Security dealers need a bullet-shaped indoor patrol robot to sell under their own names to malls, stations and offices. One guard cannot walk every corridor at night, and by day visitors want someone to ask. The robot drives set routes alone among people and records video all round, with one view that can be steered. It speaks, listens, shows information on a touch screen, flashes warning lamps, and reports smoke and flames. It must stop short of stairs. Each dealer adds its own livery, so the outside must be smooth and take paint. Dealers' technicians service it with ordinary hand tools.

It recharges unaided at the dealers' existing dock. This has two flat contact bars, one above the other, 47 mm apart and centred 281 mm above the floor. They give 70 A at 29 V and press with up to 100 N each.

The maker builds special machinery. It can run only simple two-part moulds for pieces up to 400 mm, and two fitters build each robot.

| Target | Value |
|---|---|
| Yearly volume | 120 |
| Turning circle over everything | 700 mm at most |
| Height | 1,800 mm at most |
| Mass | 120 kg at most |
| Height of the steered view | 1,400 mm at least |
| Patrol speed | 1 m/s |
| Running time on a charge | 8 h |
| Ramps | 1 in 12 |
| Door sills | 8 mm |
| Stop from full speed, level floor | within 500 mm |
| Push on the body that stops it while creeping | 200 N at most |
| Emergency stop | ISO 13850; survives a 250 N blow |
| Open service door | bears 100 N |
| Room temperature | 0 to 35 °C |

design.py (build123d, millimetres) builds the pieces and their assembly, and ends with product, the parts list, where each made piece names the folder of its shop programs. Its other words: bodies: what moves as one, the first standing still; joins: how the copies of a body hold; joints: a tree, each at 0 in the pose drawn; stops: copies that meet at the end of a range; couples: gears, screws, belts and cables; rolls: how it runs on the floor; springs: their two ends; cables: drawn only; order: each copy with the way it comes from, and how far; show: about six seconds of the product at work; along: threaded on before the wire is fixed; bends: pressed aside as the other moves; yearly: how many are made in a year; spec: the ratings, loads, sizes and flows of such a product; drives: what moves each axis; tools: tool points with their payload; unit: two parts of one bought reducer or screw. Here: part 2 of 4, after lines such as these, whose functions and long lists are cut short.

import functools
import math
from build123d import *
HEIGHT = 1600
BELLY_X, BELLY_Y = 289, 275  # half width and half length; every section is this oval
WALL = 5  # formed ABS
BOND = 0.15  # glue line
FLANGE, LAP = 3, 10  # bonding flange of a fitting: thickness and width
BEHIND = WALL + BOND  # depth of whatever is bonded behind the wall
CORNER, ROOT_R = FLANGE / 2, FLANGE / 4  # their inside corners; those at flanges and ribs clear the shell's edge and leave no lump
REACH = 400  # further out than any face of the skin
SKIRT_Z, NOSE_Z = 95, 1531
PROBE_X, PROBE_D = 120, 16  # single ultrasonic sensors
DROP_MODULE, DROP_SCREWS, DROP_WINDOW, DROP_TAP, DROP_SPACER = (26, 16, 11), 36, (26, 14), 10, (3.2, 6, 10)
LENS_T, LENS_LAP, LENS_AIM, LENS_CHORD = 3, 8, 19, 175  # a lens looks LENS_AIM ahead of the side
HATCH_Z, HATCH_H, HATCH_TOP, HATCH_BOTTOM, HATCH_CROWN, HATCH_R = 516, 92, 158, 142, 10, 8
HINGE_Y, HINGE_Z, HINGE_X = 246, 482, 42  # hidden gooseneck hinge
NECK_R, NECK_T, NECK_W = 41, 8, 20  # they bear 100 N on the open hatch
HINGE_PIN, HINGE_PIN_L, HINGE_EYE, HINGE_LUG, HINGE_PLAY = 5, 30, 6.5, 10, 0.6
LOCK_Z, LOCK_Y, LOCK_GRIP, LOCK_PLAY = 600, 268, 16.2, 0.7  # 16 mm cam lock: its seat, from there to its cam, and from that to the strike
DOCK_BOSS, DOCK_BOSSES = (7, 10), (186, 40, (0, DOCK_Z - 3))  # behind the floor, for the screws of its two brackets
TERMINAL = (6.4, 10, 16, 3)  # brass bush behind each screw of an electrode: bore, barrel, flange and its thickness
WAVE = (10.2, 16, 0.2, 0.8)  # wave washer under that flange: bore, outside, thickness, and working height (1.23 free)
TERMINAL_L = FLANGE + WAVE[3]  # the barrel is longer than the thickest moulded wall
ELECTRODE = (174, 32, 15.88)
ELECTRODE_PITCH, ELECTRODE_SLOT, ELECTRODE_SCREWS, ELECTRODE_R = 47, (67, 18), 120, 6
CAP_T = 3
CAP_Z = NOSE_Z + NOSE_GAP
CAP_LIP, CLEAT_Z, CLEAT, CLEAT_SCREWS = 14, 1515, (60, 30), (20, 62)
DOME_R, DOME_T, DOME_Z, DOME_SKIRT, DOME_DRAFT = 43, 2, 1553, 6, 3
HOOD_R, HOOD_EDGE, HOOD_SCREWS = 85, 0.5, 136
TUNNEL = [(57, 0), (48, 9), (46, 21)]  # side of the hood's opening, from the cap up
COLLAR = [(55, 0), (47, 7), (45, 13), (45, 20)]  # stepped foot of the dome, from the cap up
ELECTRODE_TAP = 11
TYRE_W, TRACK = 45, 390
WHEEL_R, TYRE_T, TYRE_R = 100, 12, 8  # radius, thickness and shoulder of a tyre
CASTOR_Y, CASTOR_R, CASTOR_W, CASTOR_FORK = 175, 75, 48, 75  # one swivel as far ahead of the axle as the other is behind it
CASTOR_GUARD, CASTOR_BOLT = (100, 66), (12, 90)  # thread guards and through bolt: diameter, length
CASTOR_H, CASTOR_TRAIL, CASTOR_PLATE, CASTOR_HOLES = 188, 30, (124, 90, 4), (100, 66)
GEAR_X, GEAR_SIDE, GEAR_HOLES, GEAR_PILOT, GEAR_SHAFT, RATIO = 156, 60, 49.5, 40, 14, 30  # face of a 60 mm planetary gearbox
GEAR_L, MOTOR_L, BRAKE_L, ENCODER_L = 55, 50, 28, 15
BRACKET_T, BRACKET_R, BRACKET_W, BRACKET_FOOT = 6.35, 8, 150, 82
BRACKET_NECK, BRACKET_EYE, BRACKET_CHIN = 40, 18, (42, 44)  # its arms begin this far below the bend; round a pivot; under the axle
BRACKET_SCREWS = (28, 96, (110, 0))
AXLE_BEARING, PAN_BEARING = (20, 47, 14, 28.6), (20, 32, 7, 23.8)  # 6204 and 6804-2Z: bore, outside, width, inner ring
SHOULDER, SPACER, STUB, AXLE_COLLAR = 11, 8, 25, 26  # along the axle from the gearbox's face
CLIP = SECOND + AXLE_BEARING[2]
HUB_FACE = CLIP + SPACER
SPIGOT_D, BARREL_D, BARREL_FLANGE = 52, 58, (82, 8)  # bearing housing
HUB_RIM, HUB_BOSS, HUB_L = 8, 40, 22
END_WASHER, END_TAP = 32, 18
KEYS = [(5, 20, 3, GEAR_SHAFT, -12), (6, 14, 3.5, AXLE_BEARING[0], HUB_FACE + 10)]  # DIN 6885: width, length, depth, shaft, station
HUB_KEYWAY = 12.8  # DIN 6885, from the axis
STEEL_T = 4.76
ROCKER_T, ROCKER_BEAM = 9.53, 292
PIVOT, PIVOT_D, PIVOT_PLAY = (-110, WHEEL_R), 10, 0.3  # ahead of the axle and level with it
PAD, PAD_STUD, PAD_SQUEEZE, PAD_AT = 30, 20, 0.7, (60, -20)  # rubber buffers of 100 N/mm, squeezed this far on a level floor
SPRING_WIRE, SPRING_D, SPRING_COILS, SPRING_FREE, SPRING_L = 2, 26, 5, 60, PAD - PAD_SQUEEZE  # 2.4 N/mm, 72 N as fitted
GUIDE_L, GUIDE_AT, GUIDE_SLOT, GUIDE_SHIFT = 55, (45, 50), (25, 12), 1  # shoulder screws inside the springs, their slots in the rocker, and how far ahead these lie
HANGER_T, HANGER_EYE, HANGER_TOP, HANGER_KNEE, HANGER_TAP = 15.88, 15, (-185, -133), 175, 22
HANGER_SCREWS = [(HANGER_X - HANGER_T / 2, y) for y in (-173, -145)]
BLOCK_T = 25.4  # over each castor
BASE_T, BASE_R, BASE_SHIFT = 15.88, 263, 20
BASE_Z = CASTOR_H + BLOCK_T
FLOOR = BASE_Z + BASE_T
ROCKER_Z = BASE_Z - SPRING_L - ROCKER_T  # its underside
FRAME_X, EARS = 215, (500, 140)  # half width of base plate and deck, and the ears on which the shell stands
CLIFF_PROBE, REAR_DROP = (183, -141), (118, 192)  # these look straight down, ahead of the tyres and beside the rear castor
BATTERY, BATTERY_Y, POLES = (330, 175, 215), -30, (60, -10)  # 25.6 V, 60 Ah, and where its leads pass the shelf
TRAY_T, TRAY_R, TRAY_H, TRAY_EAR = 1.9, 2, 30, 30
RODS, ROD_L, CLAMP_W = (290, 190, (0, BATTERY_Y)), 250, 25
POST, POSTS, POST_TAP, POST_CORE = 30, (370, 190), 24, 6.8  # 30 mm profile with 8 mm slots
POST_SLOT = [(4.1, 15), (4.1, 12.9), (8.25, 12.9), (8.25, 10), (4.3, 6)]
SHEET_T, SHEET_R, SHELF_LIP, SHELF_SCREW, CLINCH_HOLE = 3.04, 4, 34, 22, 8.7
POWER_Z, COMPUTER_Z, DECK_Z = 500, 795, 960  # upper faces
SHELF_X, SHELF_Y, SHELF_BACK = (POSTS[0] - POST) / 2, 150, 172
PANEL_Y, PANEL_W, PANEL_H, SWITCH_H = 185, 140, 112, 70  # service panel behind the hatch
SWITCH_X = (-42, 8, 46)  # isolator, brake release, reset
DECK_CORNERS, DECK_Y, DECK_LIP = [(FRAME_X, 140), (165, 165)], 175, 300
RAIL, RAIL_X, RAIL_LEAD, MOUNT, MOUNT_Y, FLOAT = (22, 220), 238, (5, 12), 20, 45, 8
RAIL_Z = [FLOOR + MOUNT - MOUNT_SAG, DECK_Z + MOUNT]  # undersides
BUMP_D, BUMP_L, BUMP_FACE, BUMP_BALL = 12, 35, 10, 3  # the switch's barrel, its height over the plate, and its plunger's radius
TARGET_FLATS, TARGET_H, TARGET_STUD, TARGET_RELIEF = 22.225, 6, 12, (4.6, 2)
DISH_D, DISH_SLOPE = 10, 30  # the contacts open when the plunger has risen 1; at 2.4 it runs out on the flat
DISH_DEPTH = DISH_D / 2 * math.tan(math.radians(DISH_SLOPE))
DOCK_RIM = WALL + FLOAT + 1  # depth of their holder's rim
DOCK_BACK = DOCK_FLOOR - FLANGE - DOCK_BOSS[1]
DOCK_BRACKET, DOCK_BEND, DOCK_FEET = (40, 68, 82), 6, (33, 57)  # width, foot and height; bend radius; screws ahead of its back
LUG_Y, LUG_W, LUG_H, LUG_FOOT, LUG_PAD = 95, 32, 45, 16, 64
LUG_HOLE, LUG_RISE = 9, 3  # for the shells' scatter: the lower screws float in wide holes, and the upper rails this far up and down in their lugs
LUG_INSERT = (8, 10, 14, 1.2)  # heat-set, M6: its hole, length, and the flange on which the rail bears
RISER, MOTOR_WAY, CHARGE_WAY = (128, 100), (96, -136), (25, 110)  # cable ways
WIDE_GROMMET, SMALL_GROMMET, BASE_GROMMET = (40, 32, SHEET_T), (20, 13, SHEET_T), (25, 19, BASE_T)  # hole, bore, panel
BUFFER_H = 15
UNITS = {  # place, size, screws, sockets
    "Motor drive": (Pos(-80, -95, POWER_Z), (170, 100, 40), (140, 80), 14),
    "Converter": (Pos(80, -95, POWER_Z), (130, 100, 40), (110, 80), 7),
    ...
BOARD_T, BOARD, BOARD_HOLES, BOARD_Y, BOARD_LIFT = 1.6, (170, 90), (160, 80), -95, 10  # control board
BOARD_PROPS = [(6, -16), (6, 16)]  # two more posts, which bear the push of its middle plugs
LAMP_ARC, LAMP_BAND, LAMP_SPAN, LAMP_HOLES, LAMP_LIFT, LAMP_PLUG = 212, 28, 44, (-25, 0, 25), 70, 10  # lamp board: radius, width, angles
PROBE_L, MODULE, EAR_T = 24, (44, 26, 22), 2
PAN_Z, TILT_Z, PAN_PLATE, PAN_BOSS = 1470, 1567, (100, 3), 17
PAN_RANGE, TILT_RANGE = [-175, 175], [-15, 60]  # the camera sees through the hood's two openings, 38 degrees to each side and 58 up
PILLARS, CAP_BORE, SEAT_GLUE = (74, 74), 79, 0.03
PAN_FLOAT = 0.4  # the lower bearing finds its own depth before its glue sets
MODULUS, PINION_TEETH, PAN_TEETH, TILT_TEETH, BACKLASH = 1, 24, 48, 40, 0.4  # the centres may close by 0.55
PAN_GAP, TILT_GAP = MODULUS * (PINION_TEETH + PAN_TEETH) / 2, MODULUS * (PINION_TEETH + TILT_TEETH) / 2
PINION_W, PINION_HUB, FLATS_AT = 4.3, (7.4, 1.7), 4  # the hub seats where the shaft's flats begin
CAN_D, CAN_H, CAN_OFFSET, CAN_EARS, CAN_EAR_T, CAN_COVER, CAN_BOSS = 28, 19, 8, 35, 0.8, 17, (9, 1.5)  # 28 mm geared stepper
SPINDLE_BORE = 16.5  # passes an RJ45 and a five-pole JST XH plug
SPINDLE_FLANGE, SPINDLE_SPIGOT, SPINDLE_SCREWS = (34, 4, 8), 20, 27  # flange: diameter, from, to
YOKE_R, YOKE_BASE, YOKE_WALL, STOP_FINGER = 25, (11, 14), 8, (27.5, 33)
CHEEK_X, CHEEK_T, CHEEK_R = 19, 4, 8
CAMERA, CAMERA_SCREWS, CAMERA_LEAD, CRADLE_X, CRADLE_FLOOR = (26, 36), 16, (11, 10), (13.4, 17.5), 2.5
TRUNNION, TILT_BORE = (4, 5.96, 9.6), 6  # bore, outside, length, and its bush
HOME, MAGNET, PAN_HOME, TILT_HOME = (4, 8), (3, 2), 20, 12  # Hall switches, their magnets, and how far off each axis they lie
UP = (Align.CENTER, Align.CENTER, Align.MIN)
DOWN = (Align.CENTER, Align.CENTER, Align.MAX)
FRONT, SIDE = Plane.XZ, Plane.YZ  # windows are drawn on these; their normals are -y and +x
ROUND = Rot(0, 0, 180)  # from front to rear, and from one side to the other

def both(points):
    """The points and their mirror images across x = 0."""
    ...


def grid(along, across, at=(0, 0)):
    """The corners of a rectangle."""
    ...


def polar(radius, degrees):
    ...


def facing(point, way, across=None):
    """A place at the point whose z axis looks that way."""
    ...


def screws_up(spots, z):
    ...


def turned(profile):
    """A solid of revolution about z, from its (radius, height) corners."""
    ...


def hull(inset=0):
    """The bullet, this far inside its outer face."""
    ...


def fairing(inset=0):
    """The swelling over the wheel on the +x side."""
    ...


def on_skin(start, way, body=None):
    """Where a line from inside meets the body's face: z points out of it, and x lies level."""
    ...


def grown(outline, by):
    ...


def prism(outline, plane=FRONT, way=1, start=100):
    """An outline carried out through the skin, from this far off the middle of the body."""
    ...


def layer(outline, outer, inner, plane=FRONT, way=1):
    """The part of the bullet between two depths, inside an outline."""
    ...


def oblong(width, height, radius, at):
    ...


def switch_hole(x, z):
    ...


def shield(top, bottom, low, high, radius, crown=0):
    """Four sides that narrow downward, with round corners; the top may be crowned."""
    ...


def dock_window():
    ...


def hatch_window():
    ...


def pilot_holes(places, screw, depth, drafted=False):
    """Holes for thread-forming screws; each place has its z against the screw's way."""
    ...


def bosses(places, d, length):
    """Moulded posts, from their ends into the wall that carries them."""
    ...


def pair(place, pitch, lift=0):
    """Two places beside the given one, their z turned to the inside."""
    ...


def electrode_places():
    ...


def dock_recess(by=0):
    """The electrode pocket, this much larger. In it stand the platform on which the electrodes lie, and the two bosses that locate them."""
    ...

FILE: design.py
def holder_screws(lift=0):
    return [facing((x, DOCK_BACK - lift, z), (0, -1, 0)) for x, z in grid(*DOCK_BOSSES)]


def make_electrode_holder():
    """A tray behind the shell's window; its rim follows the shell and leaves it room to float. Built facing -y, like the other mouldings, and turned round when it is fitted."""
    screws = [ROUND * place for place in holder_screws()]
    with BuildPart() as holder:
        add(dock_recess(FLANGE) & (hull(DOCK_RIM) + prism(grown(dock_window(), -FLANGE))))
        add(bosses(screws, DOCK_BOSS[0], DOCK_BOSS[1] + 1))
        add(dock_recess(), mode=Mode.SUBTRACT)
        with Locations(*[ROUND * spot for place in electrode_places() for spot in pair(place, ELECTRODE_SCREWS)]):
            Cylinder(TERMINAL[1] / 2 + 0.25, 4 * FLANGE, mode=Mode.SUBTRACT)
        add(pilot_holes(screws, 3.5, DOCK_BOSS[1] + 0.5, True), mode=Mode.SUBTRACT)
    return holder.part


def terminal_profile():
    bore, barrel, flange = (d / 2 for d in TERMINAL[:3])
    return {"barrel": [(barrel - 0.3, -TERMINAL_L), (barrel, 0.3 - TERMINAL_L), (barrel, 0), (flange, 0)], "flange": [(flange, TERMINAL[3]), (bore, TERMINAL[3]), (bore, -TERMINAL_L)]}


def make_terminal_bush():
    """Stands 0.8 proud of the holder's wall, so that lug, bush and electrode are clamped metal on metal; a wave washer takes up the wall's play"""
    return turned(sum(terminal_profile().values(), []))


def make_electrode():
    with BuildPart() as bar:
        with BuildSketch():
            RectangleRounded(*ELECTRODE[:2], ELECTRODE_R)
            SlotOverall(*ELECTRODE_SLOT, mode=Mode.SUBTRACT)
        extrude(amount=ELECTRODE[2])
        chamfer(bar.faces().sort_by(Axis.Z)[0].inner_wires()[0].edges(), CORNER)  # leads the holder's boss in, and clears its root
        with Locations(*both([(ELECTRODE_SCREWS / 2, 0)])):
            add(turned([(0, 0), (3, 0), (3, ELECTRODE_TAP), (2.5, ELECTRODE_TAP), (2.5, ELECTRODE_TAP + 2), (0, ELECTRODE_TAP + 3.5)]), mode=Mode.SUBTRACT)  # M6
    return bar.part


HINGE = facing((0, HINGE_Y, HINGE_Z), (1, 0, 0))
LOCK = facing((0, LOCK_Y, LOCK_Z), (0, 1, 0), (0, 0, 1))


def make_hatch():
    """The door over the isolator. It drops open on two goosenecks, whose straight arms stop on the cover's edge."""
    edge = on_skin((HINGE_X + NECK_W / 2, 0, HATCH_Z - 0.15), (0, 1, 0), hull(WALL)).position - HINGE.position
    lean = math.degrees(math.atan2(edge.Y, edge.Z) - math.asin((NECK_T / 2 + 0.1) / math.hypot(edge.Y, edge.Z)))
    with BuildPart() as hatch:
        add(layer(grown(hatch_window(), -1), 0, WALL, way=-1))
        add(prism(oblong(HATCH_TOP, 8, 1, (0, HATCH_Z)), way=-1) & hull(1.5), mode=Mode.SUBTRACT)  # clears the cover as it swings
        for x in (-HINGE_X, HINGE_X):
            with BuildSketch(Plane(HINGE).offset(x)):
                Circle(NECK_R + NECK_T)
                Circle(NECK_R, mode=Mode.SUBTRACT)
                Polygon((0, 0), polar(100, 90 - lean - 7), polar(100, 130), polar(100, 180 - lean), align=None, mode=Mode.INTERSECT)
                Rectangle(NECK_R + NECK_T - 1, NECK_T, align=(Align.MIN, Align.CENTER), rotation=180 - lean)
                Circle(HINGE_EYE)
                Circle(HINGE_PIN / 2 + 0.1, mode=Mode.SUBTRACT)
            extrude(amount=NECK_W / 2, both=True)
        with Locations(LOCK):
            Cylinder(12, WALL + 1, align=DOWN)
            Cylinder(10, 5, align=UP, mode=Mode.SUBTRACT)
        with BuildSketch(Plane(LOCK)):  # the cut-out of a 16 mm cam lock
            Circle(8.25)
            Rectangle(20, 14, mode=Mode.INTERSECT)
        extrude(amount=-2 * WALL, mode=Mode.SUBTRACT)
    return hatch.part


def make_hatch_frame():
    """Bonded behind the cover: the door's rebate, the strike for its lock and its two hinge lugs"""
    lug = HINGE_X + NECK_W / 2 + HINGE_PLAY
    crown = HATCH_Z + HATCH_H + HATCH_CROWN
    with BuildSketch() as outline:
        add(shield(HATCH_TOP + 2 * LAP + 4, HATCH_BOTTOM + LAP, HINGE_Z - 8, HATCH_Z + HATCH_H + 16, HATCH_R, HATCH_CROWN))
        add(shield(HATCH_TOP - 10, HATCH_BOTTOM - 10, HATCH_Z - 1, HATCH_Z + HATCH_H - 1, HATCH_R, HATCH_CROWN - 2), mode=Mode.SUBTRACT)
        with Locations((0, HINGE_Z + 10)):
            Rectangle(2 * lug - 0.4, 80, mode=Mode.SUBTRACT)
    with BuildPart() as keep:
        add(prism(oblong(40, 12, 2, (0, crown + 7)), way=-1, start=LOCK_Y - LOCK_GRIP + LOCK_PLAY))
        for x in (-lug - HINGE_LUG / 2, lug + HINGE_LUG / 2):
            add(prism(oblong(HINGE_LUG, 2 * HINGE_EYE + 2, 1, (x, HINGE_Z)), way=-1, start=HINGE_Y - HINGE_EYE))
    with BuildPart() as frame:
        add(prism(outline.sketch, way=-1) & hull(BEHIND))
        add(hull(BEHIND + FLANGE + 2) - keep.part, mode=Mode.SUBTRACT)
        with Locations(HINGE):
            Cylinder(HINGE_PIN / 2 + BOND, 2 * (lug + HINGE_LUG + 1), mode=Mode.SUBTRACT)  # the pins are bonded with the door shut
    return frame.part


def hood_screws(lift=0):
    return [facing((x, y, CAP_Z + CAP_T - lift), (0, 0, -1)) for x, y in both([(HOOD_SCREWS / 2, 0)])]


def hood_body(inset=0):
    """The white arch over the dome, open to the front and the rear."""
    foot = CAP_Z + CAP_T
    with BuildPart() as arch:
        with BuildSketch(Plane.XZ):
            with Locations((0, NOSE_Z)):
                Ellipse(HOOD_R - inset, HEIGHT - NOSE_Z - inset)
            with Locations((0, foot)):
                Rectangle(REACH, REACH, align=Align.MIN, mode=Mode.INTERSECT)
        revolve(axis=Axis.Z)
        scale(by=(1, BELLY_Y / BELLY_X, 1), about=(0, 0, 0))
        with BuildSketch(FRONT):
            with BuildLine():
                side = [(x + inset, foot + z) for x, z in [(TUNNEL[0][0], -1), *TUNNEL]]
                Polyline(*[(-x, z) for x, z in side[::-1]], *side)
                ThreePointArc(side[-1], (0, DOME_Z + DOME_R + 1.5 + inset), (-side[-1][0], side[-1][1]))
            make_face()
        extrude(amount=REACH, both=True, mode=Mode.SUBTRACT)
    return arch.part


def make_hood():
    with BuildPart() as hood:
        add(hood_body())
        fillet(hood.edges().group_by(Axis.Z)[-1], HOOD_EDGE)
        with BuildSketch(Plane.XY.offset(CAP_Z)):  # hollow from below, on both sides of a web for the screws
            Rectangle(REACH, REACH)
            Rectangle(REACH, 7, mode=Mode.SUBTRACT)
        add(extrude(amount=DOME_R, mode=Mode.PRIVATE) & hood_body(CAP_T + 0.5), mode=Mode.SUBTRACT)
        add(pilot_holes(hood_screws(), 3.5, 12), mode=Mode.SUBTRACT)
    return hood.part


def dome_body(inset, skirt=DOME_SKIRT):
    with BuildPart() as body:
        with BuildSketch(Plane.XZ):
            with BuildLine():
                radius, lean = DOME_R - inset, math.radians(DOME_DRAFT)
                RadiusArc((0, radius), polar(radius, DOME_DRAFT), radius)
                Polyline(polar(radius, DOME_DRAFT), (radius / math.cos(lean) + skirt * math.tan(lean), -skirt), (0, -skirt), (0, radius))
            make_face()
        revolve(axis=Axis.Z)
    return body.part


def make_dome():
    with BuildPart() as dome:
        add(dome_body(0))
        add(dome_body(DOME_T, DOME_SKIRT + 1), mode=Mode.SUBTRACT)
    return dome.part


def shell_lug(body, keep, z):
    """A pad that is bonded inside a shell, in a jig that stands for the rails. Of what lies deeper, keep stays."""
    with BuildPart() as lug:
        with Locations((FRAME_X + FLOAT, -LUG_Y, z)):
            Box(LUG_PAD, LUG_PAD, LUG_PAD, align=(Align.MIN, Align.CENTER, Align.CENTER))
        add(body(BEHIND), mode=Mode.INTERSECT)
        add(body(BEHIND + FLANGE) - keep, mode=Mode.SUBTRACT)
    return lug.part


def other_hand(part):
    with BuildPart() as twin:
        add(part)
        mirror(about=Plane.YZ, mode=Mode.REPLACE)
    return twin.part


def make_lower_left_lug():
    """Stands on a lower rail by its insert's flange and is screwed from below; the rail so ties the two shells together"""
    z = RAIL_Z[0] + STEEL_T + LUG_INSERT[3]
    with BuildPart() as foot:
        with BuildSketch(FRONT.offset(LUG_Y)):
            with Locations((RAIL_X, z)):
                Polygon((-13, 0), (60, 0), (60, LUG_H), (20, LUG_H), (5, LUG_FOOT), (-13, LUG_FOOT), align=None)
        extrude(amount=LUG_W / 2, both=True)
    with BuildPart() as lug:
        add(shell_lug(fairing, foot.part, z + LUG_PAD / 3))
        with Locations((RAIL_X, -LUG_Y, z)):
            Cylinder(LUG_INSERT[0] / 2, LUG_INSERT[1] + 2, align=UP, mode=Mode.SUBTRACT)
    return lug.part


def make_lower_right_lug():
    return other_hand(make_lower_left_lug())


def make_upper_left_lug():
    """Slides over the end of an upper rail and needs no screw. Its fin meets the deck when the shell is pushed home"""
    z, mouth, tip = RAIL_Z[1] + STEEL_T / 2, EARS[1] / 2 + FLOAT, RAIL[1] / 2 + 0.5
    width, height = RAIL[0] + 0.6, STEEL_T + 2 * LUG_RISE
    with BuildPart() as sleeve:
        with Locations((RAIL_X, -mouth, z)):
            Box(2 * LUG_PAD, tip - mouth + FLANGE, height + 2 * FLANGE, align=(Align.CENTER, Align.MAX, Align.CENTER))
            Box(2 * LUG_PAD, 2 * FLANGE, MOUNT + LAP, align=(Align.CENTER, Align.MAX, Align.MAX))
    with BuildPart() as lug:
        add(shell_lug(hull, sleeve.part, z - LUG_PAD / 8))
        with Locations((RAIL_X, 0, z)):
            Box(width, 2 * tip, height, mode=Mode.SUBTRACT)
    return lug.part


def make_upper_right_lug():
    return other_hand(make_upper_left_lug())


def cleat_screws(lift=0):
    return screws_up(both([CLEAT_SCREWS]), CLEAT_Z - lift)


def make_nose_cleat():
    """Bonded in the top of the rear shell and screwed to the nose cap, which the front shell carries"""
    with BuildPart() as cleat:
        with Locations((0, CLEAT_SCREWS[1] - LAP, CLEAT_Z)):
            Box(CLEAT[0], REACH, CLEAT[1], align=(Align.CENTER, Align.MIN, Align.MAX))
            tongue = Box(CLEAT[0], REACH, FLANGE, align=(Align.CENTER, Align.MIN, Align.MAX), mode=Mode.PRIVATE)
        add(hull(BEHIND), mode=Mode.INTERSECT)
        add(hull(BEHIND + FLANGE) - tongue, mode=Mode.SUBTRACT)
        with Locations(*cleat_screws()):
            Cylinder(2.25, 3 * FLANGE, mode=Mode.SUBTRACT)
    return cleat.part


# ---------------------------------------------------------------- Drives; z runs outward along the axle, from the gearbox's face
def tapped(d, depth, core):
    """A blind tapped hole, down from z = 0."""
    return turned([(0, 0), (d / 2, 0), (d / 2, -depth), (core / 2, -depth), (core / 2, -depth - d / 2), (0, -depth - d / 2 - 0.3 * core)])


def ring(bore, outside, length, edge=0.3):
    a, b = bore / 2, outside / 2
    return turned([(a + edge, 0), (b - edge, 0), (b, edge), (b, length - edge), (b - edge, length), (a + edge, length), (a, length - edge), (a, edge)])


def folded(t, radius, *points):
    """The section of a bent sheet, by the corners of its middle line."""
    with BuildSketch() as section:
        with BuildLine():
            FilletPolyline(*points, radius=radius + t / 2)
        trace(line_width=t)
    return section.sketch


def make_drive_bracket():
    """Hangs under the rocker; the gearbox is screwed to one side of its web and the bearing housing to the other.
    Of its two arms the front one takes the pivot, so that one piece serves both sides"""
    web, drop, tip, (chin, below) = GEAR_X + BRACKET_T / 2, ROCKER_Z - WHEEL_R, BRACKET_EYE - PIVOT[0], BRACKET_CHIN
    side = [(BRACKET_W / 2, 1), (BRACKET_W / 2, -BRACKET_NECK), (tip, BRACKET_EYE - 3 - drop), (tip, 3 - BRACKET_EYE - drop), (chin, -drop - below)]
    with BuildPart() as bracket:
        with BuildSketch(FRONT):
            add(folded(BRACKET_T, BRACKET_R, (BRACKET_FOOT, -BRACKET_T / 2), (web, -BRACKET_T / 2), (web, -drop - below - 1)))
        extrude(amount=tip + 1, both=True)
        with BuildSketch(SIDE) as outline:
            Polygon(*side[::-1], *[(-y, z) for y, z in side], align=None)
            fillet([corner for corner in outline.vertices() if corner.Y < 0], 12)
        extrude(amount=REACH, mode=Mode.INTERSECT)
        with BuildSketch(SIDE):
            with Locations((0, -drop)):
                Circle(SPIGOT_D / 2 + 0.15)
                with Locations(*grid(GEAR_HOLES, GEAR_HOLES)):
                    Circle(2.75)
            with Locations(*both([(PIVOT[0], PIVOT[1] - ROCKER_Z)])):
                Circle(PIVOT_D / 2 + 1)  # flanged bush
        extrude(amount=REACH, mode=Mode.SUBTRACT)
        with Locations(*grid(*BRACKET_SCREWS)):
            Cylinder(4.5, 3 * BRACKET_T, mode=Mode.SUBTRACT)
    return bracket.part


def housing_profile():
    spigot, barrel, flange, seat, pilot = SPIGOT_D / 2, BARREL_D / 2, BARREL_FLANGE[0] / 2, AXLE_BEARING[1] / 2, GEAR_PILOT / 2
    back, front, end = BRACKET_T, BRACKET_T + BARREL_FLANGE[1], HUB_FACE - 2
    return {
        "spigot": [(spigot - 0.5, 0.5), (spigot, 1), (spigot, back), (flange - 0.5, back), (flange, back + 0.5)],
        "barrel": [(flange, front - 0.5), (flange - 0.5, front), (barrel + 0.5, front), (barrel, front + 0.5), (barrel, end - 0.5), (barrel - 0.5, end)],
        "bore": [(seat + 0.8, end), (seat, end - 0.8), (seat, SHOULDER), (pilot + 0.3, SHOULDER), (pilot, SHOULDER - 0.3)],
        "pilot": [(pilot, 1), (pilot + 0.5, 0.5)],
    }


HOUSING_GROOVE = (49.5, 1.85)  # DIN 472, 47 mm


def make_bearing_housing():
    with BuildPart() as housing:
        add(turned(sum(housing_profile().values(), [])))
        with Locations((0, 0, CLIP)):
            Cylinder(HOUSING_GROOVE[0] / 2, HOUSING_GROOVE[1], align=UP, mode=Mode.SUBTRACT)
        with Locations(*grid(GEAR_HOLES, GEAR_HOLES)):
            Cylinder(2.75, HUB_FACE, mode=Mode.SUBTRACT)
    return housing.part


def axle_profile():
    stub, collar, seat, slip, end = GEAR_SHAFT / 2 - 0.01, AXLE_COLLAR / 2, AXLE_BEARING[0] / 2 + 0.006, AXLE_BEARING[0] / 2 - 0.01, HUB_FACE + HUB_L - 1
    return {
        "stub": [(stub - 0.5, -STUB), (stub, 0.5 - STUB), (stub, 5), (collar - 0.5, 5), (collar, 5.5)],
        "journal": [(collar, SHOULDER - 0.3), (collar - 0.3, SHOULDER), (seat, SHOULDER), (seat, CLIP), (slip, CLIP + 1), (slip, end - 0.5), (slip - 0.5, end)],
    }


def key_place(width, length, depth, shaft, station):
    return facing((shaft / 2 - depth, 0, station), (1, 0, 0), (0, 0, 1))


def make_axle():
    profile = sum(axle_profile().values(), [])
    with BuildPart() as axle:
        add(turned([(0, profile[0][1]), *profile, (0, profile[-1][1])]))
        for key in KEYS:
            with BuildSketch(Plane(key_place(*key))):
                SlotOverall(key[1] + 0.2, key[0])
            extrude(amount=key[0], mode=Mode.SUBTRACT)
        with Locations((0, 0, profile[-1][1])):
            add(tapped(8, END_TAP, 6.8), mode=Mode.SUBTRACT)
    return axle.part


INNER_SPACER, OUTER_SPACER = (AXLE_BEARING[0] + 0.1, AXLE_COLLAR, SPACER), (GEAR_PILOT + 1, AXLE_BEARING[1] - 0.1, SPACER)


def make_inner_spacer():
    return ring(*INNER_SPACER)


def make_outer_spacer():
    return ring(*OUTER_SPACER)


def hub_profile():
    """From the face that bears on the spacer; the rim reaches back over the bearings."""
    rim, bore, boss = WHEEL_R - TYRE_T, AXLE_BEARING[0] / 2, HUB_BOSS / 2
    inner, outer = ((TRACK + side * TYRE_W) / 2 - GEAR_X - HUB_FACE for side in (-1, 1))
    return {
        "rim": [(rim - 1, inner), (rim, inner + 1)],
        "boss": [(rim, outer - 1), (rim - 1, outer), (boss + 3, outer), (boss, outer + 3), (boss, HUB_L - 1), (boss - 1, HUB_L)],
        "bore": [(bore + 0.5, HUB_L), (bore, HUB_L - 0.5), (bore, 0.5), (bore + 0.5, 0)],
        "dish": [(rim - HUB_RIM - 3, 0), (rim - HUB_RIM, -3), (rim - HUB_RIM, inner + 1), (rim - HUB_RIM + 1, inner)],
    }


def make_hub():
    with BuildPart() as hub:
        add(turned(sum(hub_profile().values(), [])))
        Box(HUB_KEYWAY, KEYS[1][0], HUB_L, align=(Align.MIN, Align.CENTER, Align.MIN), mode=Mode.SUBTRACT)
    return hub.part


def make_tyre():
    with BuildPart() as tyre:
        Cylinder(WHEEL_R, TYRE_W)
        fillet(tyre.edges().filter_by(GeomType.CIRCLE), TYRE_R)
        Cylinder(WHEEL_R - TYRE_T + 0.05, TYRE_W, mode=Mode.SUBTRACT)
    return tyre.part


def make_end_washer():
    with BuildPart() as washer:
        with BuildSketch():
            Circle(END_WASHER / 2)
            Circle(4.5, mode=Mode.SUBTRACT)
        extrude(amount=STEEL_T)
    return washer.part


# ---------------------------------------------------------------- Rocker
def make_rocker():
    """The beam that joins the two drive brackets. The pads and the springs stand on it, and the guide screws pass through its slots."""
    with BuildPart() as rocker:
        with BuildSketch():
            RectangleRounded(ROCKER_BEAM, BRACKET_W, 10)
            add(holes([(8, both([*grid(*BRACKET_SCREWS), PAD_AT]))]), mode=Mode.SUBTRACT)  # tapped M8
            with Locations(*both([(GUIDE_AT[0], GUIDE_AT[1] - GUIDE_SHIFT)])):
                SlotOverall(*GUIDE_SLOT, rotation=90, mode=Mode.SUBTRACT)
        extrude(amount=ROCKER_T)
    return rocker.part


def make_rocker_spring():
    with BuildPart() as spring:
        with BuildSketch():
            Circle(SPRING_D / 2)
            Circle(SPRING_D / 2 - SPRING_WIRE, mode=Mode.SUBTRACT)
        extrude(amount=SPRING_L)
    return spring.part


def hanger_taps():
    return [facing((y - PIVOT[0], BASE_Z - PIVOT[1], HANGER_T / 2), (0, 1, 0)) for _, y in HANGER_SCREWS]


def make_hanger():
    """Reaches down from the base plate, ahead of the rocker's beam, to the pivot."""
    (front, back), top, knee = (y - PIVOT[0] for y in HANGER_TOP), BASE_Z - PIVOT[1], HANGER_KNEE - PIVOT[1]
    with BuildPart() as hanger:
        with BuildSketch() as outline:
            Polygon(polar(HANGER_EYE, -140), polar(HANGER_EYE, 20), (back, top - 12), (back, top), (front, top), (front, knee), align=None)
            fillet([corner for corner in outline.vertices() if HANGER_EYE < corner.Y < top - 1], 12)
            Circle(HANGER_EYE)
            Circle(4, mode=Mode.SUBTRACT)  # tapped M8
        extrude(amount=HANGER_T)
        with Locations(*hanger_taps()):
            add(tapped(8, HANGER_TAP, 6.8), mode=Mode.SUBTRACT)
    return hanger.part


def make_castor_block():
    with BuildPart() as block:
        with BuildSketch():
            RectangleRounded(CASTOR_HOLES[0] + 30, CASTOR_HOLES[1] + 30, 12)
            add(holes([(9, grid(*CASTOR_HOLES))]), mode=Mode.SUBTRACT)
        extrude(amount=BLOCK_T)
    return block.part


# ---------------------------------------------------------------- Frame
def holes(sizes):
    """A sketch of round holes: a list of places for each diameter."""
    with BuildSketch() as sketch:
        for d, places in sizes:
            with Locations(*[tuple(place)[:2] for place in places]):
                Circle(d / 2)
    return sketch.sketch


MOUNTS, TARGETS = grid(2 * RAIL_X, 2 * MOUNT_Y), both([(RAIL_X, 0)])
CASTOR_TAPS = [grid(*CASTOR_HOLES, (0, y)) for y in (-CASTOR_Y, CASTOR_Y)]
DOCK_TAPS = both([(DOCK_BOSSES[0] / 2, DOCK_BACK - ahead) for ahead in DOCK_FEET])
REAR_DROPS = screws_up(both([REAR_DROP]), BASE_Z - DROP_SPACER[2] - EAR_T)  # under the plate, out of the battery's way


def rear_drop_screws(z):
    return [place * Pos(x, 0, place.position.Z - z) for place in REAR_DROPS for x in (-DROP_SCREWS / 2, DROP_SCREWS / 2)]


def make_base_plate():
    with BuildPart() as plate:
        with BuildSketch() as outline:
            with Locations((0, BASE_SHIFT)):
                Circle(BASE_R)
            with Locations((0, -BASE_SHIFT)):
                Circle(BASE_R, mode=Mode.INTERSECT)
            Rectangle(2 * FRAME_X, 2 * REACH, mode=Mode.INTERSECT)
            Rectangle(*EARS)
            fillet(outline.vertices(), 6)
            add(holes([(9, grid(*POSTS) + both(HANGER_SCREWS)), (BASE_GROMMET[0], both([MOTOR_WAY])), (PROBE_D + 0.3, both([CLIFF_PROBE]))]), mode=Mode.SUBTRACT)
            add(holes([(8, sum(CASTOR_TAPS, both([GUIDE_AT]))), (6, [*grid(*RODS), *MOUNTS, *TARGETS, *DOCK_TAPS])]), mode=Mode.SUBTRACT)  # tapped M8 and M6
        extrude(amount=BASE_T)
        with Locations(*rear_drop_screws(0)):
            add(tapped(3, DROP_TAP, 2.5), mode=Mode.SUBTRACT)
    return plate.part


def make_dock_bracket():
    """Two of these stand on the base plate and carry the electrode holder."""
    width, foot, height = DOCK_BRACKET
    with BuildPart() as bracket:
        with BuildSketch(SIDE):
            add(folded(STEEL_T, DOCK_BEND, (-foot, STEEL_T / 2), (-STEEL_T / 2, STEEL_T / 2), (-STEEL_T / 2, height)))
        extrude(amount=width / 2, both=True)
        extrude(holes([(6.6, [(0, -ahead) for ahead in DOCK_FEET])]), amount=STEEL_T, mode=Mode.SUBTRACT)
        with BuildSketch(FRONT):
            add(holes([(4, [(0, z - FLOOR) for x, z in grid(*DOCK_BOSSES) if x > 0])]))
        extrude(amount=STEEL_T, mode=Mode.SUBTRACT)
    return bracket.part


def target_stud():
    """M6, from its tip to its relief."""
    return [(2.3, -TARGET_STUD), (3, 0.7 - TARGET_STUD), (3, -TARGET_RELIEF[1])]


def make_bump_target():
    """A hexagon with a stud below, and on top the dish in which a bump sensor's plunger stands."""
    neck = TARGET_RELIEF[0] / 2
    with BuildPart() as target:
        with BuildSketch():
            RegularPolygon(TARGET_FLATS / 2, 6, major_radius=False)
        extrude(amount=TARGET_H)
        add(turned([(0, -TARGET_STUD), *target_stud(), (neck, -TARGET_RELIEF[1]), (neck, 0), (0, 0)]))
        add(turned([(0, TARGET_H - DISH_DEPTH), (DISH_D / 2, TARGET_H), (0, TARGET_H)]), mode=Mode.SUBTRACT)
    return target.part


def make_shell_rail():
    """Its ends are tapered to find the upper lugs; the middle hole takes a bump sensor."""
    (x, y), (narrow, short) = (size / 2 for size in RAIL), RAIL_LEAD
    end = [(x, y - short), (x - narrow, y), (narrow - x, y), (-x, y - short)]
    with BuildPart() as rail:
        with BuildSketch() as outline:
            Polygon(*end, *[(-a, -b) for a, b in end], align=None)
            fillet(outline.vertices(), 2)
            add(holes([(6.6, set(grid(0, 2 * MOUNT_Y))), (LUG_HOLE, set(grid(0, 2 * LUG_Y))), (BUMP_D + 0.3, [(0, 0)])]), mode=Mode.SUBTRACT)
        extrude(amount=STEEL_T)
    return rail.part


def lip(plane, edge, height, length, t, radius, start, level):
    """A flange bent from a sheet whose middle lies at this level: its outer face stands at edge, and the flat reaches start."""
    line = edge - math.copysign(t / 2, edge)
    with BuildPart() as flange:
        with BuildSketch(plane):
            add(folded(t, radius, (math.copysign(start, edge), level), (line, level), (line, height)))
        extrude(amount=length / 2, both=True)
    return flange.part

def make_battery_tray():
    """Open on one side, which is fitted astern: the battery slides out there."""
    half = [size / 2 + 0.5 + TRAY_T for size in BATTERY[:2]]
    flat = [size - TRAY_T - TRAY_R - 1 for size in half]
    with BuildPart() as tray:
        with BuildSketch():
            Rectangle(2 * flat[0], 2 * flat[1])
            with Locations(*both([(RODS[0] / 2, 0)])):
                RectangleRounded(TRAY_EAR, RODS[1] + 22, 5)
            add(holes([(6.6, grid(*RODS[:2]))]), mode=Mode.SUBTRACT)
        extrude(amount=TRAY_T)
        add([lip(FRONT, side * half[0], TRAY_H, BATTERY[1] - 25, TRAY_T, TRAY_R, flat[0] - 1, TRAY_T / 2) for side in (1, -1)])
        add(lip(SIDE, half[1], TRAY_H, RODS[0] - 2 * TRAY_EAR, TRAY_T, TRAY_R, flat[1] - 1, TRAY_T / 2))
    return tray.part


def make_battery_clamp():
    with BuildPart() as clamp:
        with BuildSketch():
            RectangleRounded(CLAMP_W, RODS[1] + 22, 5)
            add(holes([(6.6, [(0, -RODS[1] / 2), (0, RODS[1] / 2)])]), mode=Mode.SUBTRACT)
        extrude(amount=STEEL_T)
    return clamp.part


def post_section():
    with BuildSketch() as section:
        RectangleRounded(POST, POST, 2)
        with PolarLocations(0, 4):
            Polygon(*POST_SLOT[::-1], *[(-x, y) for x, y in POST_SLOT], align=None, mode=Mode.SUBTRACT)
        add(holes([(POST_CORE, [(0, 0)]), (3.6, grid(POST - 7, POST - 7))]), mode=Mode.SUBTRACT)
    return section.sketch


POST_L = DECK_Z - SHEET_T - FLOOR


def post_holes():
    """Cross holes, which set the heights of the shelves."""
    return [facing((POST / 2, 0, z - SHELF_SCREW - FLOOR), (1, 0, 0)) for z in (POWER_Z, COMPUTER_Z)]


def make_post():
    with BuildPart() as post:
        extrude(post_section(), amount=POST_L)
        with Locations((0, 0, 0), (0, 0, POST_L)):
            Cylinder(4, 2 * POST_TAP, mode=Mode.SUBTRACT)  # tapped M8
        with Locations(*post_holes()):
            Cylinder(3.3, POST, align=DOWN, mode=Mode.SUBTRACT)
    return post.part


def unit_holes(z, *names):
    """Where the units that stand at this height, or those named, are screwed down."""
    return [(place * Pos(x, y)).position for name, (place, _, screws, _) in UNITS.items() if (name in names if names else place.position.Z == z) for x, y in sorted(set(grid(*screws)))]


def shelf(back, cut):
    """Its two lips have clinch nuts, to which the posts are screwed from outside."""
    with BuildPart() as sheet:
        with BuildSketch(FRONT.offset(SHELF_Y)):
            side = SHELF_X - SHEET_T / 2
            add(folded(SHEET_T, SHEET_R, (-side, -SHELF_LIP), (-side, -SHEET_T / 2), (side, -SHEET_T / 2), (side, -SHELF_LIP)))
        extrude(amount=-SHELF_Y - back)
        with BuildSketch(SIDE):
            add(holes([(CLINCH_HOLE, both([(POSTS[1] / 2, -SHELF_SCREW)]))]))
        extrude(amount=REACH, both=True, mode=Mode.SUBTRACT)
        extrude(holes([(WIDE_GROMMET[0], both([RISER])), *cut]), amount=-SHEET_T, mode=Mode.SUBTRACT)
    return sheet.part


def make_power_shelf():
    with BuildPart() as sheet:
        add(shelf(SHELF_BACK, [(4.5, unit_holes(POWER_Z)), (SMALL_GROMMET[0], both([POLES])), (WIDE_GROMMET[0], [CHARGE_WAY])]))
        add(lip(SIDE, PANEL_Y, PANEL_H, PANEL_W, SHEET_T, SHEET_R, SHELF_BACK - 1, -SHEET_T / 2))
        add([prism(switch_hole(x, SWITCH_H), way=-1) for x in SWITCH_X], mode=Mode.SUBTRACT)
    return sheet.part


def make_computer_shelf():
    with BuildPart() as sheet:
        add(shelf(SHELF_Y, [(4.5, unit_holes(COMPUTER_Z, "Computer", "Sensor hub", "Hard disk"))]))
    return sheet.part


LAMPS = [Rot(0, 0, -LENS_AIM), Rot(0, 0, 180 + LENS_AIM)]
BOARD_POSTS = [(x, BOARD_Y + y) for x, y in grid(*BOARD_HOLES) + BOARD_PROPS]


def lamp_posts():
    return [(turn * Pos(*polar(LAMP_ARC, angle))).position for turn in LAMPS for angle in LAMP_HOLES]


def make_deck():
    half = [*[(x, -y) for x, y in DECK_CORNERS[::-1]], *DECK_CORNERS]
    with BuildPart() as deck:
        with BuildSketch() as outline:
            Polygon(*half, *[(-x, -y) for x, y in half], align=None)
            Rectangle(*EARS)
            fillet(outline.vertices(), 6)
            add(holes([(9, grid(*POSTS)), (6.6, [*MOUNTS, *TARGETS]), (WIDE_GROMMET[0], both([RISER])),
                       (4.5, unit_holes(DECK_Z) + lamp_posts()), (3.4, BOARD_POSTS)]), mode=Mode.SUBTRACT)
        extrude(amount=-SHEET_T)
        add([lip(SIDE, side * DECK_Y, -SHELF_LIP, DECK_LIP, SHEET_T, SHEET_R, DECK_CORNERS[1][1] - 1, -SHEET_T / 2) for side in (1, -1)])
    return deck.part


def make_control_board():
    with BuildPart() as board:
        with BuildSketch():
            RectangleRounded(*BOARD, 3)
            add(holes([(3.2, grid(*BOARD_HOLES) + BOARD_PROPS)]), mode=Mode.SUBTRACT)
        extrude(amount=BOARD_T)
    return board.part


def make_lamp_board():
    """An arc about the robot's axis, behind one lens."""
    with BuildPart() as board:
        with BuildSketch():
            SlotArc(Edge.make_circle(LAMP_ARC, start_angle=-LAMP_SPAN, end_angle=LAMP_SPAN), LAMP_BAND)
            add(holes([(4.3, [polar(LAMP_ARC, angle) for angle in LAMP_HOLES])]), mode=Mode.SUBTRACT)
        extrude(amount=BOARD_T)
    return board.part


# ---------------------------------------------------------------- Pan-tilt head
def gear(teeth, phase=0):
    """An involute wheel, 20 degrees; its first tooth lies this many pitches from x."""
    pitch = MODULUS * teeth / 2
    base, root, tip = pitch * math.cos(math.radians(20)), pitch - 1.25 * MODULUS, pitch + MODULUS

    def half_angle(r):
        roll = [math.tan(a) - a for a in (math.radians(20), math.acos(base / max(r, base)))]
        return math.degrees((math.pi * MODULUS - BACKLASH) / 4 / pitch + roll[0] - roll[1])

    radii = [root + (tip - root) * k / 4 for k in range(5)]
    with BuildSketch() as wheel:
        with BuildLine():
            for k in range(teeth):
                rise, fall, following = ([polar(r, (k + step + phase) * 360 / teeth + side * half_angle(r)) for r in radii] for step, side in ((0, -1), (0, 1), (1, -1)))
                Spline(rise)
                Line(rise[-1], fall[-1])
                Spline(fall[::-1])
                Line(fall[0], following[0])
        make_face()
    return wheel.sketch


def make_nose_cap():
    """Its lip is bonded in the front shell. Hood and dome stand on it, and the pan housing hangs under it."""
    top, seat = CAP_Z + CAP_T, DOME_Z - DOME_SKIRT - BOND
    with BuildPart() as cap:
        with Locations((0, 0, CAP_Z)):
            Box(REACH, REACH, CAP_LIP, align=DOWN)
        add(hull(BEHIND), mode=Mode.INTERSECT)
        add(hull(BEHIND + CAP_T), mode=Mode.SUBTRACT)
        add(Pos(0, 0, CAP_Z) * Solid.make_box(REACH, REACH, CAP_T, Plane((-REACH / 2, -REACH / 2, 0))) & hull())
        add(turned([(0, top), *[(r, top + z) for r, z in COLLAR], (0, top + COLLAR[-1][1])]))
        with Locations(*[(x, y, CAP_Z) for x, y in grid(*PILLARS)]):
            Cylinder(5, CAP_Z - PAN_Z - PAN_PLATE[1], align=DOWN)
        with Locations(*cleat_screws()):
            Cylinder(4.5, CAP_Z - CLEAT_Z, align=DOWN)
        with Locations((0, 0, seat)):
            Cylinder(CAP_BORE / 2, REACH, mode=Mode.SUBTRACT)
            Cylinder(DOME_R + 1, DOME_R, align=UP, mode=Mode.SUBTRACT)
        with Locations(*hood_screws()):
            Cylinder(2, 3 * CAP_T, mode=Mode.SUBTRACT)
        add(pilot_holes(screws_up(grid(*PILLARS), PAN_Z + PAN_PLATE[1]) + cleat_screws(), 3.5, 12), mode=Mode.SUBTRACT)
    return cap.part


PAN_MOTOR = Pos(-PAN_GAP, 0, 0) * Rot(0, 0, -90)  # both from the pan plate's underside
TILT_MOTOR = facing((YOKE_WALL, 0, TILT_Z - TILT_GAP - PAN_Z), (1, 0, 0))
HOME_SWITCHES = [Pos(0, -PAN_HOME, PAN_PLATE[1]), facing((-CHEEK_X, 0, TILT_Z - TILT_HOME - PAN_Z), (1, 0, 0))]  # each looks at a magnet when the camera looks ahead
HOME_MAGNETS = [switch * Pos(0, 0, CHEEK_X - CRADLE_X[1]) for switch in HOME_SWITCHES]


def ears(motor, lift=0):
    return pair(motor * Pos(0, -CAN_OFFSET), CAN_EARS, lift)


def make_pan_housing():
    side, t = PAN_PLATE
    _, outside, width, _ = PAN_BEARING
    with BuildPart() as housing:
        with BuildSketch():
            RectangleRounded(side, side, 8)
        extrude(amount=t)
        Cylinder(outside / 2 + 4, PAN_BOSS, align=DOWN)
        with Locations((0, -PAN_HOME)):
            Cylinder(HOME[0], PAN_BOSS, align=DOWN)
        with Locations(*ears(PAN_MOTOR)):
            Cylinder(4, 10, align=DOWN)
        with Locations((0, STOP_FINGER[0], 0)):  # this post keeps the leads from winding up
            Box(2, STOP_FINGER[1] - STOP_FINGER[0] + 2, YOKE_BASE[1], align=(Align.CENTER, Align.MIN, Align.MIN))
        seat = outside / 2 + SEAT_GLUE
        add(turned([(0, t), (seat + 0.4, t), (seat, t - 0.4), (seat, t - width), (seat - 1.3, t - width), (seat - 1.3, width + PAN_FLOAT - PAN_BOSS), (seat, width + PAN_FLOAT - PAN_BOSS), (seat, 0.4 - PAN_BOSS), (seat + 0.4, -PAN_BOSS), (0, -PAN_BOSS)]), mode=Mode.SUBTRACT)
        extrude(holes([(4, grid(*PILLARS)), (CAN_BOSS[0], [PAN_MOTOR.position])]), amount=t, mode=Mode.SUBTRACT)
        with Locations(HOME_SWITCHES[0]):
            Cylinder(HOME[0] / 2 + 0.1, PAN_BOSS + t, align=DOWN, mode=Mode.SUBTRACT)
        add(pilot_holes(ears(PAN_MOTOR), 3.5, 12), mode=Mode.SUBTRACT)
    return housing.part


SPINDLE_EDGE = 0.6  # the leads twist in its bore, whose mouths are eased
SPINDLE_GROOVE = (19, 1.3, -PAN_BOSS)  # DIN 471, 20 mm: diameter, width, upper flank


def spindle_profile():
    journal, shoulder, flange, spigot = PAN_BEARING[0] / 2 + 0.005, PAN_BEARING[3] / 2 - 0.1, SPINDLE_FLANGE[0] / 2, SPINDLE_SPIGOT / 2 - 0.02
    end, (_, low, high) = -PAN_BOSS - 3.5, SPINDLE_FLANGE
    return {
        "journal": [(journal - 0.5, end), (journal, end + 0.5), (journal, PAN_PLATE[1]), (shoulder, PAN_PLATE[1]), (shoulder, low), (flange - 0.3, low), (flange, low + 0.3)],
        "spigot": [(flange, high - 0.3), (flange - 0.3, high), (spigot, high), (spigot, high + 2.5), (spigot - 0.5, high + 3)],
    }


def make_pan_spindle():
    profile = sum(spindle_profile().values(), [])
    (d, width, flank), bore, low, high = SPINDLE_GROOVE, SPINDLE_BORE / 2, profile[0][1], profile[-1][1]
    with BuildPart() as spindle:
        add(turned([(bore, low + SPINDLE_EDGE), (bore + SPINDLE_EDGE, low), *profile, (bore + SPINDLE_EDGE, high), (bore, high - SPINDLE_EDGE)]))
        add(turned([(d / 2, flank), (d / 2, flank - width), (d, flank - width), (d, flank)]), mode=Mode.SUBTRACT)
        with Locations((0, -SPINDLE_SCREWS / 2), (0, SPINDLE_SCREWS / 2)):
            Cylinder(1.5, 2 * SPINDLE_FLANGE[2], mode=Mode.SUBTRACT)  # tapped M3
    return spindle.part


def make_yoke():
    """Pan wheel, the wall for the tilt motor and the two cheeks, as one."""
    (low, high), axis, shaft = YOKE_BASE, TILT_Z - PAN_Z, TILT_MOTOR.position.Z
    with BuildPart() as yoke:
        extrude(Pos(0, 0, SPINDLE_FLANGE[1] + 0.5) * gear(PAN_TEETH), amount=low - SPINDLE_FLANGE[1] - 0.5)
        with BuildSketch(Plane.XY.offset(low)):
            Circle(YOKE_R)
            Rectangle(2.4, STOP_FINGER[1], align=(Align.CENTER, Align.MAX))
        extrude(amount=high - low)
        with BuildSketch(SIDE.offset(CHEEK_X), SIDE.offset(-CHEEK_X - CHEEK_T)):
            with Locations((0, high)):
                Rectangle(2 * CHEEK_R, axis - high, align=(Align.CENTER, Align.MIN))
            with Locations((0, axis)):
                Circle(CHEEK_R)
                Circle(TILT_BORE / 2 + 1, mode=Mode.SUBTRACT)  # flanged bushes
        extrude(amount=CHEEK_T)
        with BuildSketch(SIDE.offset(YOKE_WALL)):
            with Locations((0, high - 1)):
                RectangleRounded(CAN_EARS + 8, shaft + 5 - high, 1, align=(Align.CENTER, Align.MIN))
            with Locations((0, shaft)):  # the motor drops in with its pinion, and its boss is then pushed into a reamed seat
                Rectangle(PINION_HUB[0] + 0.4, CAN_D, align=(Align.CENTER, Align.MIN), mode=Mode.SUBTRACT)
            with Locations((0, high)):
                RectangleRounded(SPINDLE_BORE, 2 * LAP, 2, mode=Mode.SUBTRACT)  # over the spindle's mouth
        extrude(amount=3)
        with Locations((YOKE_WALL + 1, 0, high + LAP + 2)):
            Box(CHEEK_X - YOKE_WALL, 3, shaft - high - LAP - 17, align=(Align.MIN, Align.CENTER, Align.MIN))
        with Locations(TILT_MOTOR):
            Cylinder(CAN_BOSS[0] / 2, CHEEK_X, align=UP, mode=Mode.SUBTRACT)
        with Locations(*ears(TILT_MOTOR)):
            Cylinder(4, 9, align=DOWN)
        add(pilot_holes(ears(TILT_MOTOR), 3.5, 12), mode=Mode.SUBTRACT)
        with Locations(HOME_SWITCHES[1]):
            Cylinder(HOME[0] / 2 + 0.1, CHEEK_T, align=DOWN, mode=Mode.SUBTRACT)
        with Locations(HOME_MAGNETS[0]):
            Cylinder(MAGNET[0] / 2 + 0.1, MAGNET[1], align=UP, mode=Mode.SUBTRACT)
        Cylinder(SPINDLE_FLANGE[0] / 2 + 0.35, SPINDLE_FLANGE[2], align=UP, mode=Mode.SUBTRACT)
        extrude(holes([(SPINDLE_SPIGOT, [(0, 0)]), (3.4, [(0, -SPINDLE_SCREWS / 2), (0, SPINDLE_SCREWS / 2)])]), amount=high, mode=Mode.SUBTRACT)
    return yoke.part


def make_cradle():
    """Holds the camera on the tilt axis. One side is the tilt wheel; the other has a notch into which the camera's lead drops,
    and two pegs that stop on the cheek just past the range."""
    (inner, outer), floor = CRADLE_X, CAMERA[0] / 2
    with BuildPart() as cradle:
        extrude(SIDE.offset(inner) * gear(TILT_TEETH), amount=outer - inner)
        with BuildSketch(SIDE.offset(-outer)):
            Circle(15)
            Rectangle(20, floor + CRADLE_FLOOR, align=(Align.CENTER, Align.MAX))
            with Locations((CAMERA_LEAD[0] - 2, CAMERA_LEAD[1] - 2)):
                Rectangle(LAP, LAP, align=Align.MIN, mode=Mode.SUBTRACT)
        extrude(amount=outer - inner)
        with Locations((0, 0, -floor)):
            Box(2 * inner + 1, 20, CRADLE_FLOOR, align=DOWN)
        extrude(SIDE.offset(-outer) * holes([(3, [polar(12, TILT_RANGE[0] - 147), polar(12, TILT_RANGE[1] - 33)])]), amount=-CHEEK_T)
        with Locations(Pos(0, 0, PAN_Z - TILT_Z) * HOME_MAGNETS[1]):
            Cylinder(MAGNET[0] / 2 + 0.1, MAGNET[1], align=UP, mode=Mode.SUBTRACT)
        extrude(SIDE * holes([(TILT_BORE, [(0, 0)])]), amount=outer, both=True, mode=Mode.SUBTRACT)
        extrude(holes([(3.4, both([(CAMERA_SCREWS / 2, 0)]))]), amount=-2 * floor, mode=Mode.SUBTRACT)
    return cradle.part


def make_pinion():
    with BuildPart() as pinion:
        Cylinder(PINION_HUB[0] / 2, PINION_HUB[1], align=UP)
        extrude(Pos(0, 0, PINION_HUB[1]) * gear(PINION_TEETH, 0.5), amount=PINION_W)
        with BuildSketch():  # the stepper's shaft, 5 mm with two flats
            Circle(2.6)
            Rectangle(6, 3.2, mode=Mode.INTERSECT)
        extrude(amount=PINION_HUB[1] + PINION_W, mode=Mode.SUBTRACT)
    return pinion.part


def make_trunnion():
    return ring(*TRUNNION, 0.2)


# ---------------------------------------------------------------- Standard parts
HEADS = {3: (5.5, 2.5), 4: (7, 3), 5: (8.5, 4), 6: (10, 5), 8: (13, 6)}  # ISO 4762: head, key
NUTS = {4: (7, 3.2, 5), 6: (10, 5.2, 7)}  # across flats, height, height with a nylon insert
WASHER = (6.4, 17, 3)  # DIN 7349 M6: it bridges a post's slot or a rail's wide hole
LOCK_WASHER, LUG_T = (6.1, 11.8, 1.6), 1.6  # DIN 127 M6, and the palm of a cable lug


def hexagon(flats, height, bore=0):
    with BuildPart() as part:
        with BuildSketch():
            RegularPolygon(flats / 2, 6, major_radius=False, rotation=30)
            if bore:
                Circle(bore / 2, mode=Mode.SUBTRACT)
        extrude(amount=height)
    return part.part


def socket_screw(d, length, head, key):
    with BuildPart() as screw:
        add(turned([(0, -length), (0.4 * d, -length), (d / 2, 0.1 * d - length), *head, (0, head[-1][1])]))
        add(Pos(0, 0, head[-1][1] - d / 2) * hexagon(key, d), mode=Mode.SUBTRACT)
    return screw.part


@functools.cache
def make_cap_screw(d, length):
    r = HEADS[d][0] / 2
    return socket_screw(d, length, [(d / 2, 0), (r, 0), (r, 0.9 * d), (0.9 * r, d)], HEADS[d][1])


@functools.cache
def make_cover_screw():
    return socket_screw(4, 12, [(2, -2.48), (4.48, 0)], 2.5)


@functools.cache
def make_tapping_screw(d, length):
    r, h = 0.95 * d, 0.83 * d
    with BuildPart() as screw:
        add(turned([(0, -length), (0.1 * d, -length), (d / 2, 0.8 * d - length), (d / 2, 0), (r, 0), (r, 0.55 * h), (0.68 * r, h), (0, h)]))
        with Locations((0, 0, h)), PolarLocations(0, 2, angular_range=180):
            Box(r, 0.2 * d, h, mode=Mode.SUBTRACT)
    return screw.part


@functools.cache
def make_nut(d, lock=False):
    flats, height, tall = NUTS[d]
    with BuildPart() as nut:
        add(hexagon(flats, height, d))
        if lock:
            add(turned([(d / 2, height), (0.47 * flats, height), (0.4 * flats, tall), (d / 2, tall)]))
    return nut.part


def make_insert(d, length):
    return turned([(d / 2, 0), (d / 2 + 0.5, 0), (d / 2 + 0.5, -length), (d / 2, -length)])


def make_lug_insert():
    """The top of its flange lies at z = 0."""
    outside, length, flange, t = LUG_INSERT
    return turned([(3, 0), (flange / 2, 0), (flange / 2, -t), (outside / 2, -t), (outside / 2, -t - length), (3, -t - length)])


def make_wave_washer():
    bore, outside, t, height = WAVE
    wave = (height - t) / 2
    rims = [Edge.make_spline([(*polar(d / 2, angle), wave + polar(wave, 3 * angle)[0]) for angle in range(0, 360, 10)], periodic=True) for d in (bore, outside)]
    with BuildPart() as washer:
        extrude(Face.make_surface_from_curves(*rims), amount=t, dir=(0, 0, 1))
    return washer.part


def make_rod(d, length):
    return turned([(0, 0), (0.4 * d, 0), (d / 2, -0.1 * d), (d / 2, 0.1 * d - length), (0.4 * d, -length), (0, -length)])


def make_dowel(d, length):
    return turned([(0, 0), (0.4 * d, 0), (d / 2, 0.15 * d), (d / 2, length - 0.15 * d), (0.4 * d, length), (0, length)])


def make_inner_ring(bore, outside, width, ring_d):
    return ring(bore, ring_d, width, min(0.5, width / 16))


def make_outer_ring(bore, outside, width, ring_d):
    """With its balls and two sunk seals or shields."""
    a, b, c, edge = ring_d / 2 + 0.1, 0.42 * outside, outside / 2, min(0.5, width / 16)
    return turned([(a, 0.3), (b, 0.3), (b, 0), (c - edge, 0), (c, edge), (c, width - edge), (c - edge, width), (b, width), (b, width - 0.3), (a, width - 0.3)])


def make_shaft_circlip(groove, band, lug):
    """DIN 471, 1.2 mm thick."""
    r = groove / 2
    with BuildPart() as clip:
        with BuildSketch():
            with Locations((0, 0.2 * band)):
                Circle(r + 0.8 * band)
            Rectangle(10.1, 2 * r, align=(Align.CENTER, Align.MAX))
            Circle(r + lug, mode=Mode.INTERSECT)
            Circle(r, mode=Mode.SUBTRACT)
            Rectangle(3.3, groove, align=(Align.CENTER, Align.MAX), mode=Mode.SUBTRACT)
            add(holes([(1.7, [polar(r + lug - 1.6, angle) for angle in (-66, -114)])]), mode=Mode.SUBTRACT)
        extrude(amount=1.2)
    return clip.part


def make_bore_circlip():
    """DIN 472, 47 x 1.75."""
    r = HOUSING_GROOVE[0] / 2
    with BuildPart() as clip:
        with BuildSketch():
            Circle(r)
            with Locations((0, -0.9)):
                Circle(r - 3.5, mode=Mode.SUBTRACT)
            with Locations(*[polar(r - 3.4, angle) for angle in (-73, -107)]):
                Circle(3)
                Circle(1.25, mode=Mode.SUBTRACT)
            Rectangle(7.3, 2 * r, align=(Align.CENTER, Align.MAX), mode=Mode.SUBTRACT)
        extrude(amount=1.75)
    return clip.part


def make_key(width, length):
    with BuildPart() as key:
        with BuildSketch():
            SlotOverall(length, width)
        extrude(amount=width)
        chamfer(key.edges().filter_by(Plane.XY), 0.3)
    return key.part


def make_bush(bore, length, flange):
    r = bore / 2
    return turned([(r, 0.7), (r + 0.3, 1), (flange / 2, 1), (flange / 2, 0), (r + 1, 0), (r + 1, 1.6 - length), (r + 0.65, 1 - length), (r, 1 - length)])


def make_shoulder_screw(length):
    """ISO 7379, 10 mm, M8; its shoulder stands on z = 0."""
    r = PIVOT_D / 2 - 0.01
    head = [(x, length + z) for x, z in ((r, -2), (4.7, -2), (4.7, 0), (8, 0), (8, 6.4), (7.4, 7), (0, 7))]
    with BuildPart() as screw:
        add(turned([(0, -13), (3.25, -13), (4, -12.25), (4, -2.8), (3.1, -2.8), (3.1, 0), (r - 0.3, 0), (r, 0.3), *head]))
        add(Pos(0, 0, length + 2.8) * hexagon(5, 5), mode=Mode.SUBTRACT)
    return screw.part


def make_clinch_nut():
    return turned([(3, -0.9), (CLINCH_HOLE / 2, -0.9), (CLINCH_HOLE / 2, 0), (5.5, 0), (5.5, 4), (3, 4)])


def make_rocker_pad():
    return turned([(0, -PAD_STUD), (3.2, -PAD_STUD), (4, 0.8 - PAD_STUD), (4, 0), (PAD / 2, 0), (PAD / 2, PAD - 2), (PAD / 2 - 2, PAD), (0, PAD)])


def make_magnet():
    r, h = MAGNET[0] / 2, MAGNET[1]
    return turned([(0, 0), (r - 0.15, 0), (r, 0.2), (r, h - 0.2), (r - 0.15, h), (0, h)])


def make_shell_mount():
    return turned([(0, -18), (2.3, -18), (3, -17.3), (3, 0), (MOUNT / 2, 0), (MOUNT / 2, MOUNT), (3, MOUNT), (3, MOUNT - 6), (0, MOUNT - 6)])


def make_grommet(hole, bore, t):
    a, b, c = bore / 2, hole / 2, hole / 2 + 1.8
    return turned([(a, 1.5), (a + 0.5, 2), (c - 0.8, 2), (c, 1), (c, 0), (b, 0), (b, -t), (c, -t), (c, -t - 1), (c - 0.8, -t - 2), (a + 0.5, -t - 2), (a, -t - 1.5)])


def make_buffer():
    return turned([(0, -10), (2, -10), (2, 0), (7.5, 0), (7.5, BUFFER_H), (2, BUFFER_H), (2, BUFFER_H + 6), (0, BUFFER_H + 6)])


def make_cable_lug():
    """Its barrel lies along x."""
    with BuildPart() as lug:
        with BuildSketch():
            with Locations((4, 0)):
                SlotOverall(20, 12)
            Circle(3.2, mode=Mode.SUBTRACT)
        extrude(amount=LUG_T)
        with Locations(facing((10, 0, 4.5), (1, 0, 0))):
            Cylinder(4.4, 16, align=UP)
    return lug.part


# ---------------------------------------------------------------- Bought units: running gear
def make_castor_plate():
    with BuildPart() as plate:
        with BuildSketch():
            RectangleRounded(*CASTOR_PLATE[:2], 10)
            add(holes([(9, grid(*CASTOR_HOLES))]), mode=Mode.SUBTRACT)
        extrude(amount=-CASTOR_PLATE[2])
        add(turned([(0, -1), (30, -1), (35, -10), (8, -10), (8, -22.2), (12, -22.2), (10, -26), (0, -26)]))  # upper race and king pin
    return plate.part


CASTOR_AXLE = facing((0, CASTOR_TRAIL, CASTOR_R - CASTOR_H), (1, 0, 0))


def make_castor_fork():
    leg, crown, bolt = CASTOR_FORK / 2 - 2, -20, CASTOR_BOLT[0]
    with BuildPart() as fork:
        with BuildSketch(FRONT):
            add(folded(4, 5, (-leg, -CASTOR_H), (-leg, crown), (leg, crown), (leg, -CASTOR_H)))
        extrude(amount=CASTOR_R, both=True)
        with BuildSketch(SIDE):
            with Locations(tuple(CASTOR_AXLE.position)[1:]):
                Circle(16)
            Polygon((-35, crown + 3), (-35, crown - 12), (CASTOR_TRAIL - 13, CASTOR_R - CASTOR_H - 9), (CASTOR_TRAIL + 16, CASTOR_R - CASTOR_H + 1), (40, crown + 3), align=None)
        extrude(amount=CASTOR_R, both=True, mode=Mode.INTERSECT)
        add(turned([(0, -10.2), (35, -10.2), (33, crown), (0, crown)]))  # lower race
        Cylinder(8.1, CASTOR_R, mode=Mode.SUBTRACT)
        with Locations(CASTOR_AXLE):
            Cylinder(bolt / 2, CASTOR_BOLT[1])
            add([turn * Pos(0, 0, CASTOR_FORK / 2) * hexagon(18, 6) for turn in (Pos(), Rot(180, 0, 0))])
    return fork.part


def make_castor_wheel():
    with BuildPart() as wheel:
        Cylinder(CASTOR_R, CASTOR_W)
        fillet(wheel.edges().filter_by(GeomType.CIRCLE), 12)
        guard, half = CASTOR_GUARD[0] / 2, CASTOR_GUARD[1] / 2
        add(turned([(0, -half), (guard - 8, -half), (guard, 6 - half), (guard, half - 6), (guard - 8, half), (0, half)]))
        Cylinder(12, CASTOR_FORK - 8.4)
        Cylinder(CASTOR_BOLT[0] / 2 + 0.1, CASTOR_FORK, mode=Mode.SUBTRACT)
    return wheel.part


STAGES = [0, -GEAR_L, -GEAR_L - MOTOR_L, -GEAR_L - MOTOR_L - BRAKE_L, -GEAR_L - MOTOR_L - BRAKE_L - ENCODER_L]  # gearbox, motor, brake, encoder
GLANDS = [None, (38, -80), (34, -119), (26, -140)]  # where the lead of each leaves: radius, station
